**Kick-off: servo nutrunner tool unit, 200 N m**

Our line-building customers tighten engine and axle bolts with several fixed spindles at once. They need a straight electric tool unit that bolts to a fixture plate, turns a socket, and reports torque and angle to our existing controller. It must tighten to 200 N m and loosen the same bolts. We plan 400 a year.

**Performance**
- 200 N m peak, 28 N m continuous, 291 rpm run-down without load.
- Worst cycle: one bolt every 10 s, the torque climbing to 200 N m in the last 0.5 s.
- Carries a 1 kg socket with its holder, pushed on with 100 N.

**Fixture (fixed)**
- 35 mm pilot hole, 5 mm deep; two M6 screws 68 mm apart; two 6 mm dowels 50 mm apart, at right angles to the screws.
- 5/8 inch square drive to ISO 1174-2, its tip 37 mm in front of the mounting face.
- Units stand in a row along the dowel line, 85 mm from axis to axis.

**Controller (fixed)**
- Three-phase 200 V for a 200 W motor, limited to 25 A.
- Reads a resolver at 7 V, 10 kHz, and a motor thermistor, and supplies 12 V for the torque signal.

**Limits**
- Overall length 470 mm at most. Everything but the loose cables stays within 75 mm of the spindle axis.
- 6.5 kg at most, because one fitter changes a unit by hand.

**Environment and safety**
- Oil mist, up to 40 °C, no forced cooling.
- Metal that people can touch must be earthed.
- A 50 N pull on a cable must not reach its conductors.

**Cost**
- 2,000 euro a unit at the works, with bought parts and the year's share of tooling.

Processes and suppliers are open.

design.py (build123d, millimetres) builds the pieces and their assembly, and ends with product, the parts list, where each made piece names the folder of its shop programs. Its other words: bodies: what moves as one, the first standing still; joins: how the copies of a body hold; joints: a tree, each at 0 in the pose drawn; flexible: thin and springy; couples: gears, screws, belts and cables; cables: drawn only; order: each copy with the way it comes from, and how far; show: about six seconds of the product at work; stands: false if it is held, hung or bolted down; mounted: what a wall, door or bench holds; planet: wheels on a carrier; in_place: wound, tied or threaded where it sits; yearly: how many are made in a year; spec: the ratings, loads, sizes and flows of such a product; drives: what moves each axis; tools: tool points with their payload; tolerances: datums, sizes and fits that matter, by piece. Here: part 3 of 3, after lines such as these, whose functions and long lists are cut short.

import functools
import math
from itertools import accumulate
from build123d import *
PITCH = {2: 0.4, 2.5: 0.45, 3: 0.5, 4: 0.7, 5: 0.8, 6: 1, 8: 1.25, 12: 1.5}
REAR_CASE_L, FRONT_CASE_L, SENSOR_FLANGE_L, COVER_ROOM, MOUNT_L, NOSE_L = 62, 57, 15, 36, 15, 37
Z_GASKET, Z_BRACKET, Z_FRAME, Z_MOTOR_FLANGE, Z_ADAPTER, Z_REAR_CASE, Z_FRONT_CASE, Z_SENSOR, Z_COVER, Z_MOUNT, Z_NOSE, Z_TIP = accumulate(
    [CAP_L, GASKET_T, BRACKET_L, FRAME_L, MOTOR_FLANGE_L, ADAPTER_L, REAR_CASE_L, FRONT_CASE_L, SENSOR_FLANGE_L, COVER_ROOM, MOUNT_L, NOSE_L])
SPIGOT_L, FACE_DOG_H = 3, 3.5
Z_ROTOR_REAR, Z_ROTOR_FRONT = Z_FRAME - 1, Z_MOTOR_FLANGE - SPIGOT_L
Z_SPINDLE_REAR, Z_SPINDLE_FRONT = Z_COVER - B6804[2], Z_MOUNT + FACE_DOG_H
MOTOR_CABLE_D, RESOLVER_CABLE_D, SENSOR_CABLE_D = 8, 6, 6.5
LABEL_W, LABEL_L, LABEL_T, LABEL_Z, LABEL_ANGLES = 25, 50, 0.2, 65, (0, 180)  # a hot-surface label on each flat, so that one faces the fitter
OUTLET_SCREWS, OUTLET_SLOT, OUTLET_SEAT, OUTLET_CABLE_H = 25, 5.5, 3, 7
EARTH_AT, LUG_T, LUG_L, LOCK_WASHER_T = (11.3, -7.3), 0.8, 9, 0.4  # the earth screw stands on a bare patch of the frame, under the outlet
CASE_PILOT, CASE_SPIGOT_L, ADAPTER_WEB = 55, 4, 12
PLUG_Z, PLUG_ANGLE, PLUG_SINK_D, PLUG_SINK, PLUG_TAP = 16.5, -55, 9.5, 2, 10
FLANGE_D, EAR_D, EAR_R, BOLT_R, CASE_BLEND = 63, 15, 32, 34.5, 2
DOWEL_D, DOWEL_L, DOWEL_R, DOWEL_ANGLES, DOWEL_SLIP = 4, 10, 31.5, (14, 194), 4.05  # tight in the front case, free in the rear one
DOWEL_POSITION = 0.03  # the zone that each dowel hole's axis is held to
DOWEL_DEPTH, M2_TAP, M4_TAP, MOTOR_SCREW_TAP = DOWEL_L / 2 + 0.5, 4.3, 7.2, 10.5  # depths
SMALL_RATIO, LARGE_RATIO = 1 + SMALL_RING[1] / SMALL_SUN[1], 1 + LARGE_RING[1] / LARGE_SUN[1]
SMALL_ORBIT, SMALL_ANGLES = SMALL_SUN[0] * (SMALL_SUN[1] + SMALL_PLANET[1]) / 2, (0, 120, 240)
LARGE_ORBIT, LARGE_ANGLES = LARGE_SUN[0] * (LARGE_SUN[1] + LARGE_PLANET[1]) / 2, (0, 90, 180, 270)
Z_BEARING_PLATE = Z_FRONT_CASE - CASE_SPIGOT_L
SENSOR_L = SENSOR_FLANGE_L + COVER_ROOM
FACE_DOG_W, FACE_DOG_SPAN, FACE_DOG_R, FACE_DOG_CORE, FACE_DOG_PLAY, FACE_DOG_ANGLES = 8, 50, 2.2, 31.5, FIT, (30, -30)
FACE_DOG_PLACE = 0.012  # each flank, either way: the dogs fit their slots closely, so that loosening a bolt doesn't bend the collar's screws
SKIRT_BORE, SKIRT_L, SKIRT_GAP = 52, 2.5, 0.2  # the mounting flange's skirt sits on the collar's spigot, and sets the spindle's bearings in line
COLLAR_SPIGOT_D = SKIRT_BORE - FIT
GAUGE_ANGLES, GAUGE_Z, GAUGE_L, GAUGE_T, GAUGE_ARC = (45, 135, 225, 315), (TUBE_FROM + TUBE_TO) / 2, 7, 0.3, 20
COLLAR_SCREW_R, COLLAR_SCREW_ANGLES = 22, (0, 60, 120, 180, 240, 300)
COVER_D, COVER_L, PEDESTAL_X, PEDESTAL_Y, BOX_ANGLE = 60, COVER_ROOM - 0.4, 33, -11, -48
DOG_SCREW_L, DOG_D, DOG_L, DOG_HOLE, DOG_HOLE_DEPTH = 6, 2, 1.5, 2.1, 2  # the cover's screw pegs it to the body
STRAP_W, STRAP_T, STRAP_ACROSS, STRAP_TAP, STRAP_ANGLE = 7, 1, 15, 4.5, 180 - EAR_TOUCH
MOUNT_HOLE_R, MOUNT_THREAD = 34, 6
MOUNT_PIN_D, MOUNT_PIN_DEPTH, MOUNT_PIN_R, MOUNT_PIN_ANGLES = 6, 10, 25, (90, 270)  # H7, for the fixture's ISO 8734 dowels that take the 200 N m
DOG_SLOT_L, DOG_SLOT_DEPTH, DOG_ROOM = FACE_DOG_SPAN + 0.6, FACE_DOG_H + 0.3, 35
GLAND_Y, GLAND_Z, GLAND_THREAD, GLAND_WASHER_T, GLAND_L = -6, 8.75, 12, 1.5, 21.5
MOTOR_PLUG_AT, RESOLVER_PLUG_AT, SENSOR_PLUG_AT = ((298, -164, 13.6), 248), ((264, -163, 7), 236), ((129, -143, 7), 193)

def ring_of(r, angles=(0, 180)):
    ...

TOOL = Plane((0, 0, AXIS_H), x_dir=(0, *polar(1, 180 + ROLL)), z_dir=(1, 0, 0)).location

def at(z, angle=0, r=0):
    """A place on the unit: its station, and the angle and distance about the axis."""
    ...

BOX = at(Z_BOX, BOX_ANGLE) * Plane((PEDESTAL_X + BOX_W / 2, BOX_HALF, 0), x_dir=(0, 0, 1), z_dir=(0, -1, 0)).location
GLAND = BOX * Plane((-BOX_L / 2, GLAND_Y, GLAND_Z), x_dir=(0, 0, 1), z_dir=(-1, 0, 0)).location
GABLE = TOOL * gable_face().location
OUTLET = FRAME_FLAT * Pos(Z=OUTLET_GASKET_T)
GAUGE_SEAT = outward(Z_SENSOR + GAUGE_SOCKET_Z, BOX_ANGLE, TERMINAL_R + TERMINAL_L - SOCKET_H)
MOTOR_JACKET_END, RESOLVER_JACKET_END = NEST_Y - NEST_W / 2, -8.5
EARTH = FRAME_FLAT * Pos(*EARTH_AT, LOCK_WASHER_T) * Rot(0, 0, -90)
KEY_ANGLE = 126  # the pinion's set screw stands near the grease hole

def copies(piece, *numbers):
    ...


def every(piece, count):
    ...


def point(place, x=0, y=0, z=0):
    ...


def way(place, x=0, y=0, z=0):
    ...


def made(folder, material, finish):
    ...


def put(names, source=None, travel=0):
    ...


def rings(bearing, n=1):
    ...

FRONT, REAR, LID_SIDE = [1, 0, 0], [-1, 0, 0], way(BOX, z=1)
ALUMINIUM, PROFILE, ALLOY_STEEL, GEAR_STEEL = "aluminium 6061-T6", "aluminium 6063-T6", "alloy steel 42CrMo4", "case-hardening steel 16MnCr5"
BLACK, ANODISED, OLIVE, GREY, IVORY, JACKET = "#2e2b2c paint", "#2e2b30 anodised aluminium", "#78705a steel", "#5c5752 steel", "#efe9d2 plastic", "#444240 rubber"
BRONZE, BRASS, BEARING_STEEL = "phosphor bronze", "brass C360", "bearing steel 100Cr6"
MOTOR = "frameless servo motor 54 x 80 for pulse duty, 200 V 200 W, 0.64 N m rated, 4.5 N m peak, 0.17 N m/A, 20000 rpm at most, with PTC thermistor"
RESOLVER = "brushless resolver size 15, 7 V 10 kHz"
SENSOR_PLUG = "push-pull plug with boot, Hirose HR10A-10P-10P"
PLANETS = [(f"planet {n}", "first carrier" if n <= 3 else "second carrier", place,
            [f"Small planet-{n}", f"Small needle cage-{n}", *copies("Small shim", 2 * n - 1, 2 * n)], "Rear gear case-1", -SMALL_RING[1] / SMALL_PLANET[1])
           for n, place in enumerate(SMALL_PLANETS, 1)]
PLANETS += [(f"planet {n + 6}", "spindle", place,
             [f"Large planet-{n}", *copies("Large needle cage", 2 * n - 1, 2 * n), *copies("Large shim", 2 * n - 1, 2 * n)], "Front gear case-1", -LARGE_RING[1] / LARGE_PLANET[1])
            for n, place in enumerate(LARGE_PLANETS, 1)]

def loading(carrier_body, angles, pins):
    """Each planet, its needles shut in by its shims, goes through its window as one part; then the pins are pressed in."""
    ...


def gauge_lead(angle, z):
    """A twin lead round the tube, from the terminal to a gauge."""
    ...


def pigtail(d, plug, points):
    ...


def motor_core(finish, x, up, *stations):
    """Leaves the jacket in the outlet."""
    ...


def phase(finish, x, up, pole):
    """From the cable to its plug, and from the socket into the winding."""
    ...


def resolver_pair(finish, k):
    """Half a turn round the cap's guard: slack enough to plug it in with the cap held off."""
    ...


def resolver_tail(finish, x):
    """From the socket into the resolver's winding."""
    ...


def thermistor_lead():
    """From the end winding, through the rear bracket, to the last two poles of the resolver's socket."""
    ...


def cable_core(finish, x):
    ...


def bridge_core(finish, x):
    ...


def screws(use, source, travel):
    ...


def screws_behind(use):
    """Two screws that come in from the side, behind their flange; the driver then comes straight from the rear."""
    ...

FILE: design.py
def dowelled_face(z, inward):
    """A gear case's two dowel holes, reamed in one set-up before its teeth are hardened, are held to its joint face and its pilot."""
    inside = z + inward * DOWEL_DEPTH / 2
    holes = [[x, y, inside] for x, y in ring_of(DOWEL_R, DOWEL_ANGLES)]
    return {"general": "ISO 2768-mK", "datums": [[0, (CASE_PILOT + FLANGE_D) / 4, z], [0, CASE_PILOT / 2, inside], holes[0]],
            "features": [{"at": hole, "size": "H9", "position": DOWEL_POSITION} for hole in holes]}


def dogged_face(z, register, width):
    """The flanks of the face dogs, or of their slots, are finished in one set-up, and held to the joint face and its register."""
    middle = Vector((DOG_ROOM + FACE_DOG_SPAN) / 4, 0, z + FACE_DOG_H / 2)
    flanks = [list((middle + (0, side * width / 2)).rotate(Axis.Z, angle + turn)) for angle in FACE_DOG_ANGLES for turn in (0, 180) for side in (1, -1)]
    return {"general": "ISO 2768-mK", "datums": [[0, COLLAR_SCREW_R, z], [0, register / 2, z - SKIRT_L / 2]],
            "features": [{"at": flank, "place": FACE_DOG_PLACE} for flank in flanks]}


COLOURS = ("red", "black", "white", "green", "yellow", "blue", "brown", "grey")

product = {
    "name": "Servo nutrunner tool unit, 200 N m",
    "yearly": 400,
    "pieces": {
        "Resolver cap": made("resolver_cap", ALUMINIUM, BLACK),
        "Outlet plate": made("outlet_plate", "acetal (POM)", IVORY),
        "Cap gasket": made("cap_gasket", "rubber NBR", "#d8cfa0 rubber"),
        "Rear bracket": made("rear_bracket", ALUMINIUM, BLACK),
        "Motor frame": made("motor_frame", PROFILE, BLACK),
        "Motor outlet": made("motor_outlet", "acetal (POM)", IVORY),
        "Outlet gasket": made("outlet_gasket", "rubber NBR", "#d8cfa0 rubber"),
        "Motor grommet": made("motor_grommet", "rubber NBR", "black rubber"),
        "Motor flange": made("motor_flange", ALUMINIUM, "aluminium"),
        "Rotor shaft": made("rotor_shaft", ALLOY_STEEL, "steel"),
        "Balance ring": made("balance_ring", BRASS, "brass"),
        "Motor pinion": made("motor_pinion", GEAR_STEEL, "steel"),
        "Adapter": made("adapter", ALUMINIUM, "aluminium"),
        "Rear gear case": made("rear_gear_case", ALLOY_STEEL, OLIVE),
        "Front gear case": made("front_gear_case", ALLOY_STEEL, OLIVE),
        "Bearing plate": made("bearing_plate", "steel C45", "steel"),
        "First carrier": made("first_carrier", ALLOY_STEEL, "steel"),
        "Second carrier": made("second_carrier", ALLOY_STEEL, "steel"),
        "Output carrier": made("output_carrier", ALLOY_STEEL, "steel"),
        "Second sun": made("second_sun", GEAR_STEEL, "steel"),
        "Third sun": made("third_sun", GEAR_STEEL, "steel"),
        "Small planet": made("small_planet", GEAR_STEEL, "steel"),
        "Large planet": made("large_planet", GEAR_STEEL, "steel"),
        "Small pin": made("small_pin", BEARING_STEEL, "steel"),
        "Large pin": made("large_pin", BEARING_STEEL, "steel"),
        "Small shim": made("small_shim", BRONZE, "bronze"),
        "Large shim": made("large_shim", BRONZE, "bronze"),
        "Thrust washer": made("thrust_washer", BRONZE, "bronze"),
        "Spindle washer": made("spindle_washer", BRONZE, "bronze"),
        "Spindle": made("spindle", ALLOY_STEEL, "steel"),
        "Transducer body": made("transducer_body", ALLOY_STEEL, GREY),
        "Transducer cover": made("transducer_cover", PROFILE, ANODISED),
        "Mounting flange": made("mounting_flange", ALLOY_STEEL, GREY),
        "Amplifier box": made("amplifier_box", ALUMINIUM, ANODISED),
        "Box lid": made("box_lid", "aluminium 5052-H32", ANODISED),
        "Amplifier board": made("amplifier_board", "FR4", "green plastic"),
        "Motor stator": {"bought": MOTOR, "finish": "copper", "material": "steel", "grams": 850},
        "Magnet rotor": {"bought": MOTOR, "finish": "steel", "material": "steel", "grams": 295},
        "Resolver stator": {"bought": RESOLVER, "finish": "steel", "material": "steel", "grams": 60},
        "Resolver rotor": {"bought": RESOLVER, "finish": "copper", "material": "steel", "grams": 22},
        **{f"{use} bearing {ring}": {"bought": f"BEARING {size}"}
           for use, size in (("Rotor", 6001), ("Carrier", 6805), ("Spindle", 6804)) for ring in ("inner", "outer")},
        "Small needle cage": {"bought": "needle roller bearing cage K5x8x8", "finish": "steel", "material": "steel", "grams": 1},
        "Large needle cage": {"bought": "needle roller bearing cage K6x9x10", "finish": "steel", "material": "steel", "grams": 2},
        "Dowel": {"bought": "hardened dowel pin ISO 8734 4 m6 x 10", "finish": "steel", "material": "steel"},
        "Key": {"bought": "parallel key DIN 6885 A 2x2x20", "finish": "steel", "material": "steel"},
        "Resolver key": {"bought": "parallel key DIN 6885 A 2x2x8", "finish": "steel", "material": "steel"},
        "Wave washer": {"bought": "wave spring washer 22x27.8x0.3, 3 high when free", "finish": "blackened steel", "material": "spring steel", "flexible": True},
        "Motor seal": {"bought": "radial shaft seal 12x22x5 FKM", "finish": "black rubber", "material": "rubber FKM"},
        "Nose seal": {"bought": "radial shaft seal 22x30x4 NBR", "finish": "black rubber", "material": "rubber NBR"},
        "O-ring": {"bought": "ORING 52.5x1.5"},
        "Rear O-ring": {"bought": "ORING 54x1.5"},
        "Strain gauge": {"bought": "foil shear strain gauge 350 ohm", "finish": "#c8842a plastic", "material": "polyimide", "grams": 0.05},
        "Bridge terminal": {"bought": "bondable solder terminal, 4 pads", "finish": "copper", "material": "polyimide", "grams": 0.1},
        "Earth lug": {"bought": "crimp ring terminal M3", "finish": "brass", "material": "brass"},
        "Earth washer": {"bought": "serrated lock washer DIN 6798 A 3.2", "finish": "zinc steel", "material": "spring steel"},
        "Strap washer": {"bought": "serrated lock washer DIN 6798 A 3.2", "finish": "zinc steel", "material": "spring steel"},
        "Earth strap": {"bought": "flat copper braid strap 2.5 mm2, 7 mm wide, with five pressed eyes for M3", "finish": "copper", "material": "copper", "grams": 4},
        "Warning label": {"bought": "self-adhesive hot-surface label ISO 7010 W017, 25 x 50, worded: wear heat-resistant gloves until cooled",
                          "finish": "#f0c050 plastic", "material": "polyimide", "grams": 0.4},
        **{f"{use} washer": {"bought": f"serrated safety washer Schnorr S{size}", "finish": "zinc steel", "material": "spring steel"}
           for use, size in (("Cap", 3), ("Bracket", 3), ("Flange", 3), ("Box", 3), ("Motor", 4), ("Adapter", 4))},
        **{f"{use} washer": {"bought": "lock washer DIN 7980 5", "finish": "blackened steel", "material": "spring steel"} for use in ("Case", "Transducer")},
        "Cable gland": {"bought": "nylon cable gland M12x1.5", "finish": "#3a3836 plastic", "material": "PA6",
                        "threads": [{"male": True, "d": GLAND_THREAD, "pitch": PITCH[GLAND_THREAD], "from": [0, 0, 0], "to": [0, 0, -8]}]},
        **{f"{use} cable stop": {"bought": f"crimp ring for {size} mm cable", "finish": "brass", "material": "brass"}
           for use, size in (("Motor", MOTOR_CABLE_D), ("Resolver", RESOLVER_CABLE_D))},
        "Resolver grommet": {"bought": "sealing grommet for 6 mm cable", "finish": "black rubber", "material": "rubber NBR"},
        "Wire grommet": {"bought": "slit sleeve grommet for a 7 mm hole", "finish": "black rubber", "material": "silicone"},
        "Cable socket": {"bought": "board socket JST BM08B-SRSS-TB", "finish": IVORY, "material": "PA6"},
        "Bridge socket": {"bought": "board socket JST BM04B-SRSS-TB", "finish": IVORY, "material": "PA6"},
        "Cable lead plug": {"bought": "keyed crimp plug JST SHR-08V-S-B", "finish": "white plastic", "material": "PA6"},
        "Bridge lead plug": {"bought": "keyed crimp plug JST SHR-04V-S-B", "finish": "white plastic", "material": "PA6"},
        "Gauge socket": {"bought": "board socket JST SM04B-SRSS-TB", "finish": IVORY, "material": "PA6"},
        "Gauge lead plug": {"bought": "keyed crimp plug JST SHR-04V-S-B", "finish": "white plastic", "material": "PA6"},
        "Resolver socket": {"bought": "keyed crimp socket, 8 poles, 1 mm pitch", "finish": IVORY, "material": "PA6"},
        "Resolver lead plug": {"bought": "keyed crimp plug JST SHR-08V-S-B", "finish": "white plastic", "material": "PA6"},
        "Motor socket": {"bought": "keyed winding socket, 3 poles, 500 V 30 A, supplied on the stator", "finish": "black plastic", "material": "PA6-GF30 V0"},
        "Motor lead plug": {"bought": "keyed power plug, 3 poles, 3.5 mm pitch, 500 V 30 A", "finish": "black plastic", "material": "PA6-GF30 V0"},
        "Gland washer": {"bought": "nylon sealing washer 12x17x1.5", "finish": "white plastic", "material": "PA6"},
        "Motor plug": {"bought": "circular power plug 3+PE 400 V 30 A, 3 mm contacts, plastic shell", "finish": "#403e3e plastic", "material": "PA6", "grams": 40},
        "Resolver plug": {"bought": "circular signal plug, 8 poles, metal shell", "finish": "chrome", "material": "brass", "grams": 16},
        "Transducer plug": {"bought": SENSOR_PLUG, "finish": "nickel", "material": "brass", "grams": 14},
        "Plug boot": {"bought": SENSOR_PLUG, "finish": "#3a3836 plastic", "material": "PVC", "grams": 3},
        **{f"{use} {part} tag": {"bought": f"cable tie with marker tag for the {use.lower()} cable", "finish": finish, "material": "PA6"}
           for use, marker in (("Motor", "#f0c050 plastic"), ("Resolver", IVORY), ("Transducer", IVORY)) for part, finish in (("cable", "#3a3836 plastic"), ("marker", marker))},
        **{name: {"bought": "cable tie 2.5 x 100", "finish": "#3a3836 plastic", "material": "PA6"} for name in ("Crossing tie", "Loop tie")},
        "Cap screw": {"bought": "ISO4762 M3x30", "finish": "blackened steel"},
        "Bracket screw": {"bought": "ISO4762 M3x12", "finish": "blackened steel"},
        "Flange screw": {"bought": "ISO4762 M3x16", "finish": "blackened steel"},
        "Motor screw": {"bought": "ISO4762 M4x20", "finish": "blackened steel"},
        "Adapter screw": {"bought": "ISO4762 M4x25", "finish": "blackened steel"},
        "Collar screw": {"bought": "ISO4762 M4x16", "finish": "blackened steel"},
        "Case screw": {"bought": "ISO4762 M5x20", "finish": "blackened steel"},
        "Transducer screw": {"bought": "low head socket screw DIN 7984 M5x20, class 010.9", "finish": "blackened steel", "material": "steel",
                             "threads": [{"male": True, "d": 5, "pitch": PITCH[5], "from": [0, 0, 0], "to": [0, 0, -20]}]},
        "Grease screw": {"bought": "ISO4026 M8x8", "finish": "blackened steel"},
        "Pinion set screw": {"bought": "ISO4026 M3x3"},
        **{f"{use} set screw": {"bought": "dog point set screw ISO 4028 M3x6", "finish": "blackened steel", "material": "steel",
                                "threads": [{"male": True, "d": 3, "pitch": PITCH[3], "from": [0, 0, 0], "to": [0, 0, DOG_L - DOG_SCREW_L]}]} for use in ("Resolver", "Cover")},
        "Plate screw": {"bought": "ISO7045 M2x6", "finish": "blackened steel"},
        "Board screw": {"bought": "ISO7045 M2x5"},
        "Outlet screw": {"bought": "ISO7045 M2.5x8", "finish": "blackened steel"},
        "Earth screw": {"bought": "ISO7045 M3x6"},
        "Strap screw": {"bought": "ISO7045 M3x6"},
        "Box screw": {"bought": "ISO7045 M3x8"},
        "Lid screw": {"bought": "ISO10642 M2x5"},
        "Shaft nut": {"bought": "ISO7040 M8"},
    },
    "bodies": {
        "housing": ["Mounting flange-1"],
        "spindle": ["Spindle-1", "Output carrier-1", "Thrust washer-2", "Spindle washer-1", *every("Spindle bearing inner", 2), *every("Large pin", 4)],
        "second carrier": ["Second carrier-1", "Third sun-1", "Thrust washer-1", "Carrier bearing inner-2", *copies("Small pin", 4, 5, 6)],
        "first carrier": ["First carrier-1", "Second sun-1", "Carrier bearing inner-1", *copies("Small pin", 1, 2, 3)],
        "rotor": ["Rotor shaft-1", "Magnet rotor-1", "Resolver rotor-1", "Shaft nut-1", "Key-1", "Motor pinion-1", "Pinion set screw-1",
                  "Resolver key-1", *every("Balance ring", 2), *every("Rotor bearing inner", 2)],
        **{name: parts for name, _, _, parts, _, _ in PLANETS},
    },
    "joints": [
        *[{"name": name, "type": "hinge", "on": "housing", "moves": name, "at": point(at(z)), "axis": FRONT}
          for name, z in (("spindle", Z_SPINDLE_FRONT), ("second carrier", Z_BEARING_PLATE), ("first carrier", Z_REAR_CASE), ("rotor", Z_ROTOR_FRONT))],
        *[{"name": name, "type": "hinge", "on": on, "moves": name, "at": point(place, z=5), "axis": FRONT} for name, on, place, _, _, _ in PLANETS],
    ],
    "couples": [
        *[{"follows": name, "drive": on, "ratio": ratio, "between": [parts[0], ring], "planet": True} for name, on, _, parts, ring, ratio in PLANETS],
        {"follows": "second carrier", "drive": "spindle", "ratio": LARGE_RATIO, "between": ["Third sun-1", "Large planet-1"], "planet": True},
        {"follows": "first carrier", "drive": "second carrier", "ratio": SMALL_RATIO, "between": ["Second sun-1", "Small planet-4"], "planet": True},
        {"follows": "rotor", "drive": "first carrier", "ratio": SMALL_RATIO, "between": ["Motor pinion-1", "Small planet-1"], "planet": True},
    ],
    # 63.5 : 1 at 91 %, less 0.08 N m of seal drag: the motor's rated 0.64 N m (to 3000 rpm) gives 32 N m, and 200 N m asks 3.54 of its 4.5.
    # The rail's 25 A give 241 N m cold and 224 with the magnets 60 K warmer. 291 rpm is the run-down speed, without load: 18,480 at the rotor
    "drives": [{"joint": "spindle", "by": ["Motor stator-1", "Magnet rotor-1"], "rated": 28, "peak": 200, "speed": 291 * 6, "brake": False}],
    "tools": [{"on": "Spindle-1", "at": point(at(Z_TIP)), "payload_kg": 1}],  # a socket with its sprung holder
    "joins": [
        ["Motor stator-1", "Motor frame-1", "glue"], *[[ring, "Rotor shaft-1", "glue"] for ring in ("Magnet rotor-1", *every("Balance ring", 2))],
        ["Motor socket-1", "Motor stator-1", "glue"], ["Resolver socket-1", "Resolver stator-1", "glue"], ["Gauge socket-1", "Bridge terminal-1", "solder"],
        *[[foil, "Transducer body-1", "glue"] for foil in (*every("Strain gauge", 4), "Bridge terminal-1")],
        *[[ring, "Rotor shaft-1", "press"] for ring in every("Rotor bearing inner", 2)],
        ["Carrier bearing inner-1", "First carrier-1", "press"], ["Carrier bearing inner-2", "Second carrier-1", "press"],
        *[[ring, "Spindle-1", "press"] for ring in every("Spindle bearing inner", 2)],
        *[[label, "Motor frame-1", "glue"] for label in every("Warning label", 2)],
        ["Wire grommet-1", "Amplifier box-1", "press"],
        # The lead plugs hold by their friction lock, and pull out by hand
        *[[f"{use} lead plug-1", f"{use} socket-1", "press"] for use in ("Cable", "Bridge", "Gauge", "Resolver", "Motor")],
        *[[f"{use} socket-1", "Amplifier board-1", "solder"] for use in ("Cable", "Bridge")],
        *[[shim, parts[0], "press"] for _, _, _, parts, _, _ in PLANETS for shim in parts[-2:]],
        ["Motor seal-1", "Motor flange-1", "press"], ["Nose seal-1", "Mounting flange-1", "press"],
        *[[pin, "First carrier-1", "press"] for pin in copies("Small pin", 1, 2, 3)],
        *[[pin, "Second carrier-1", "press"] for pin in copies("Small pin", 4, 5, 6)],
        *[[pin, "Output carrier-1", "press"] for pin in every("Large pin", 4)],
        *[[pin, "Front gear case-1", "press"] for pin in copies("Dowel", 1, 2)],
    ],
    # Rails, all from the axis controller, which also holds their fuses, the motor's overload trip, the contactor and the stop button:
    #   inverter, 3 x 200 V, 3.8 A rated, 22.4 A at 200 N m when warm, limited to 25 A -> motor plug, 30 A -> screened motor cable 4 x 2 mm2 ETFE, 27 A
    #     -> lead plug and socket, 30 A -> U, V, W of the stator (0.17 N m/A, 190 V at full speed)
    #   earth -> the cable's green core and its screen -> a lug between toothed washers, under its own screw in the frame
    #     -> bare faces, and dry screws on serrated washers, to bracket, cap, flange, adapter and rear gear case
    #     -> earth strap, on toothed washers, to front gear case, transducer body, cover and mounting flange -> dry screws to box and lid
    #   excitation, 7 V 10 kHz, 50 mA -> resolver plug -> screened resolver cable, 4 pairs -> lead plug and socket -> resolver; sine and cosine return to the converter
    #   thermistor input, 2.5 V, 1 mA -> the fourth pair -> PTC in the winding; at 130 C it shuts the inverter off
    #   12 V, 30 mA -> transducer plug -> transducer cable, 7 cores and the screen's drain -> J1 of the amplifier board; the board's screws tie the screen to the box
    #   5 V, 15 mA, from the board's regulator -> J2 -> bridge lead, 4 cores -> gauge socket -> terminal -> four gauges; their signal returns to the amplifier
    "cables": [
        pigtail(MOTOR_CABLE_D, MOTOR_PLUG_AT,
                [point(OUTLET, 0, MOTOR_JACKET_END, OUTLET_CABLE_H), point(OUTLET, 0, 16, OUTLET_CABLE_H), (85, -29, 16), (106, -29, 11), (138, -32, 6), (188, -33, 4), (238, -28, 4), (272, -23, 4),
                 (304, -22, 4), (325, -32, 4), (336, -58, 4), (333, -82, 4), (324, -107, 6), (311, -131, 10)]),
        pigtail(RESOLVER_CABLE_D, RESOLVER_PLUG_AT,
                [point(GABLE, z=RESOLVER_JACKET_END), point(GABLE, z=1), (34, -38, 9), (54, -42, 5), (85, -37, 3), (127, -45, 3), (188, -44, 3), (221, -40, 3), (246, -37, 6), (266, -31, 9),
                 (283, -25, 11), (297, -25, 11), (309, -35, 9), (313, -50, 8), (309, -67, 6), (299, -88, 3), (287, -113, 3), (277, -137, 5)]),
        pigtail(SENSOR_CABLE_D, SENSOR_PLUG_AT,
                [point(GLAND, z=-3), point(GLAND, z=GLAND_L + 1), (277, -58, 49), (266, -72, 31), (266, -86, 18), (268, -107, 8), (264, -123, 4), (255, -136, 4), (244, -140, 4.5),
                 (233, -138.5, 4.5), (221, -127, 6), (218, -113, 11), (222, -98, 17), (235, -89, 23), (251, -87, 26), (266, -90, 23.3), (275, -101, 17), (279, -114, 11),
                 (273, -129, 6), (263, -140, 4), (248, -147, 4), (231, -145, 4.5), (206, -132, 3.5), (187, -125, 3.5), (169, -122, 3.5), (154, -126, 4)]),
        *phase("red", -1, -1, -1), *phase("white", 1, 1, 0), *phase("black", 1, -1, 1),
        motor_core("green", -1, 1, (OUTLET, (-4, -3, 4.5), (0, -1, -1)), (EARTH, (0, -LUG_L, 1.5), (0, 1, 0))),
        *[resolver_pair(finish, k - 1.5) for k, finish in enumerate(("red", "yellow", "blue", "white"))],
        *[resolver_tail(finish, 2 * k - 3) for k, finish in enumerate(("red", "yellow", "blue"))], thermistor_lead(),
        *[cable_core(finish, k - 3.5) for k, finish in enumerate(COLOURS)],
        *[bridge_core(finish, k - 1.5) for k, finish in enumerate(COLOURS[:4])],
        *[gauge_lead(angle, z) for angle, z in zip(GAUGE_ANGLES, (-2.5, 2.5, 2.5, -2.5))],
    ],
    "order": [
        put("Transducer body-1"),
        *[put(f"Strain gauge-{n}", way(at(0, BOX_ANGLE + a), x=1), 30) for n, a in enumerate(GAUGE_ANGLES, 1)],
        {"group": "terminal", "steps": [put("Bridge terminal-1"), put("Gauge socket-1", REAR, 5)]}, put("@terminal", way(GAUGE_SEAT, z=1), 30),
        {"group": "spindle", "steps": [put("Spindle-1"), put(rings("Spindle", 2), REAR, 85)]},
        put("@spindle", FRONT, 80), put(rings("Spindle", 1), REAR, 40), put("Spindle washer-1", FRONT, 45),
        put("Rear O-ring-1", FRONT, 90), put("O-ring-1", FRONT, 60),
        put("Transducer cover-1", FRONT, 95), put("Cover set screw-1", way(at(0, BOX_ANGLE), x=1), 25),
        {"group": "nose", "steps": [put("Mounting flange-1"), put("Nose seal-1", FRONT, 10)]},
        # The flange is turned against the dogs' driving flanks before its screws are tightened
        put("@nose", FRONT, 60), put(every("Collar screw", 6), FRONT, 60),
        {"group": "third stage", "steps": [put("Output carrier-1"), *loading("spindle", LARGE_ANGLES, every("Large pin", 4))]},
        put("@third stage", REAR, 30), put("Thrust washer-2", REAR, 10),
        # The 3 mm key of the transducer screws, 3.5 over its corners, goes through the 4.2 cores of the front case's rear ears
        put("Front gear case-1", REAR, 60), *screws_behind("Transducer"), put(copies("Dowel", 1, 2), REAR, 15),
        put("Third sun-1", REAR, 60),
        {"group": "second stage", "steps": [put("Second carrier-1"), *loading("second carrier", SMALL_ANGLES, copies("Small pin", 4, 5, 6)),
                                            put(rings("Carrier", 2), FRONT, 15), put("Bearing plate-1", FRONT, 15)]},
        put("@second stage", REAR, 30), put("Thrust washer-1", REAR, 10),
        put("Rear gear case-1", REAR, 45), *screws_behind("Case"),
        put("Second sun-1", REAR, 60),
        {"group": "first stage", "steps": [put("First carrier-1"), *loading("first carrier", SMALL_ANGLES, copies("Small pin", 1, 2, 3)), put(rings("Carrier", 1), REAR, 15)]},
        put("@first stage", REAR, 40),
        put("Adapter-1", REAR, 20), *screws("Adapter", REAR, 35),
        {"group": "motor", "steps": [
            put("Motor frame-1"), {"group": "stator", "steps": [put("Motor stator-1"), put("Motor socket-1", REAR, 10)]}, put("@stator", REAR, 125),
            put("Motor flange-1", FRONT, 10), *screws("Flange", FRONT, 25),
            {"group": "rotor", "steps": [put("Rotor shaft-1"), *[put(name, REAR, 150) for name in ("Balance ring-2", "Magnet rotor-1", "Balance ring-1")],
                                         put(rings("Rotor", 1), REAR, 40), put(rings("Rotor", 2), FRONT, 60)]},
            put("@rotor", REAR, 185), put("Motor seal-1", FRONT, 50), put("Resolver key-1", way(at(0, KEY_ANGLE), x=1), 10),
            {"group": "bracket", "steps": [put("Rear bracket-1"), put("Wave washer-1", FRONT, 15)]},
            put("@bracket", REAR, 45), *screws("Bracket", REAR, 45),
            # The dog screw stands in the seat as the resolver's key, and gets its last quarter turn once the stator is home
            put("Resolver set screw-1", way(TOOL, x=-1), 20),
            # What is left of the resolver's offset is measured against the winding's voltage, and stored in the identity memory
            put(["Resolver stator-1", "Resolver rotor-1"], REAR, 25), put("Resolver socket-1", REAR, 15), put("Shaft nut-1", REAR, 10),
            put("Key-1", way(at(0, KEY_ANGLE), x=1), 10), put("Motor pinion-1", FRONT, 35), put("Pinion set screw-1", way(at(0, KEY_ANGLE), x=-1), 15),
            *[put(f"Warning label-{n}", way(at(0, a), x=1), 15) for n, a in enumerate(LABEL_ANGLES, 1)]]},

        put("@motor", REAR, 55), *screws_behind("Motor"), put("Grease screw-1", way(at(0, PLUG_ANGLE), x=1), 15),
        *[put(names, way(at(0, STRAP_ANGLE), x=1), 25) for names in (copies("Strap washer", 1, 3, 5, 7, 9), "Earth strap-1",
                                                                     copies("Strap washer", 2, 4, 6, 8, 10), every("Strap screw", 5))],
        # Cap and outlet each come with their cable; its contacts are latched into the lead plug once it is threaded through
        {"group": "cap", "steps": [put("Resolver cap-1"), *[put(names, way(GABLE, z=1), 15)
                                                            for names in ("Resolver cable stop-1", "Resolver grommet-1", "Outlet plate-1", every("Plate screw", 2))]]},
        put("Cap gasket-1", REAR, 30), put("Resolver lead plug-1", REAR, 15), put("@cap", REAR, 30), *screws("Cap", REAR, 40),
        {"group": "outlet", "steps": [put("Motor outlet-1"), *[put(name, way(OUTLET, z=-1), 15) for name in ("Motor grommet-1", "Motor cable stop-1")]]},
        *[put(names, way(OUTLET, z=1), 25) for names in ("Outlet gasket-1", "Earth washer-1", "Earth lug-1", "Earth washer-2", "Earth screw-1",
                                                        "Motor lead plug-1", "@outlet", every("Outlet screw", 2))],
        put("Gauge lead plug-1", way(GAUGE_SEAT, z=1), 30), put("Amplifier box-1", way(GAUGE_SEAT, z=1), 30), put(every("Box washer", 2), LID_SIDE, 30), put(every("Box screw", 2), LID_SIDE, 30),
        {"put": ["Wire grommet-1"], "path": [[10 * v for v in way(BOX, y=-1)], [20 * v for v in LID_SIDE]]},
        {"group": "board", "steps": [put("Amplifier board-1"), put(["Cable socket-1", "Bridge socket-1"], LID_SIDE, 10)]},
        put("@board", LID_SIDE, 20), put(every("Board screw", 3), LID_SIDE, 20),
        put("Gland washer-1", REAR, 10), put("Cable gland-1", REAR, 15), put(["Cable lead plug-1", "Bridge lead plug-1"], LID_SIDE, 15),
        put("Box lid-1", LID_SIDE, 10), put(every("Lid screw", 4), LID_SIDE, 10),
        put(["Motor plug-1", "Resolver plug-1"], [0, 0, 1], 30), put(["Transducer plug-1", "Plug boot-1"], [0, 0, 1], 30),
        *[{"put": [f"{use} cable tag-1", f"{use} marker tag-1"], "in_place": "tied"} for use in ("Motor", "Resolver", "Transducer")],
        {"put": ["Crossing tie-1", "Loop tie-1"], "in_place": "tied"},
    ],
    "show": [{"move": {"spindle": -45}, "seconds": 0.8}, {"move": {"spindle": 675}, "seconds": 2.6, "steady": True},
             {"move": {"spindle": 725}, "seconds": 2}, {"move": {"spindle": 720}, "seconds": 0.6}],
    "tolerances": {"Rear gear case": dowelled_face(REAR_CASE_L, -1), "Front gear case": dowelled_face(0, 1),
                   "Transducer body": dogged_face(SENSOR_L, COLLAR_SPIGOT_D, FACE_DOG_W - FACE_DOG_PLAY), "Mounting flange": dogged_face(0, SKIRT_BORE, FACE_DOG_W)},
    "stands": False,
    "mounted": ["Mounting flange-1"],
    "spec": {
        "grams": 5500,  # still to be raised: the pieces add up to about 6200
        "volts": 200,  # the motor's rail; the amplifier board has a 12 V rail of its own
        "watts": 200,  # at the motor's shaft; it is totally enclosed, and sheds its losses of about 30 W through the ribbed frame
        "mates": [["Mounting flange-1", f"holes {2 * r}"] for r in (MOUNT_HOLE_R, MOUNT_PIN_R)],
        "loads": [{"joint": "spindle", "newton_metres": 200}, {"on": "Spindle-1", "newtons": 100, "way": REAR, "at": point(at(Z_TIP))}],
    },
}
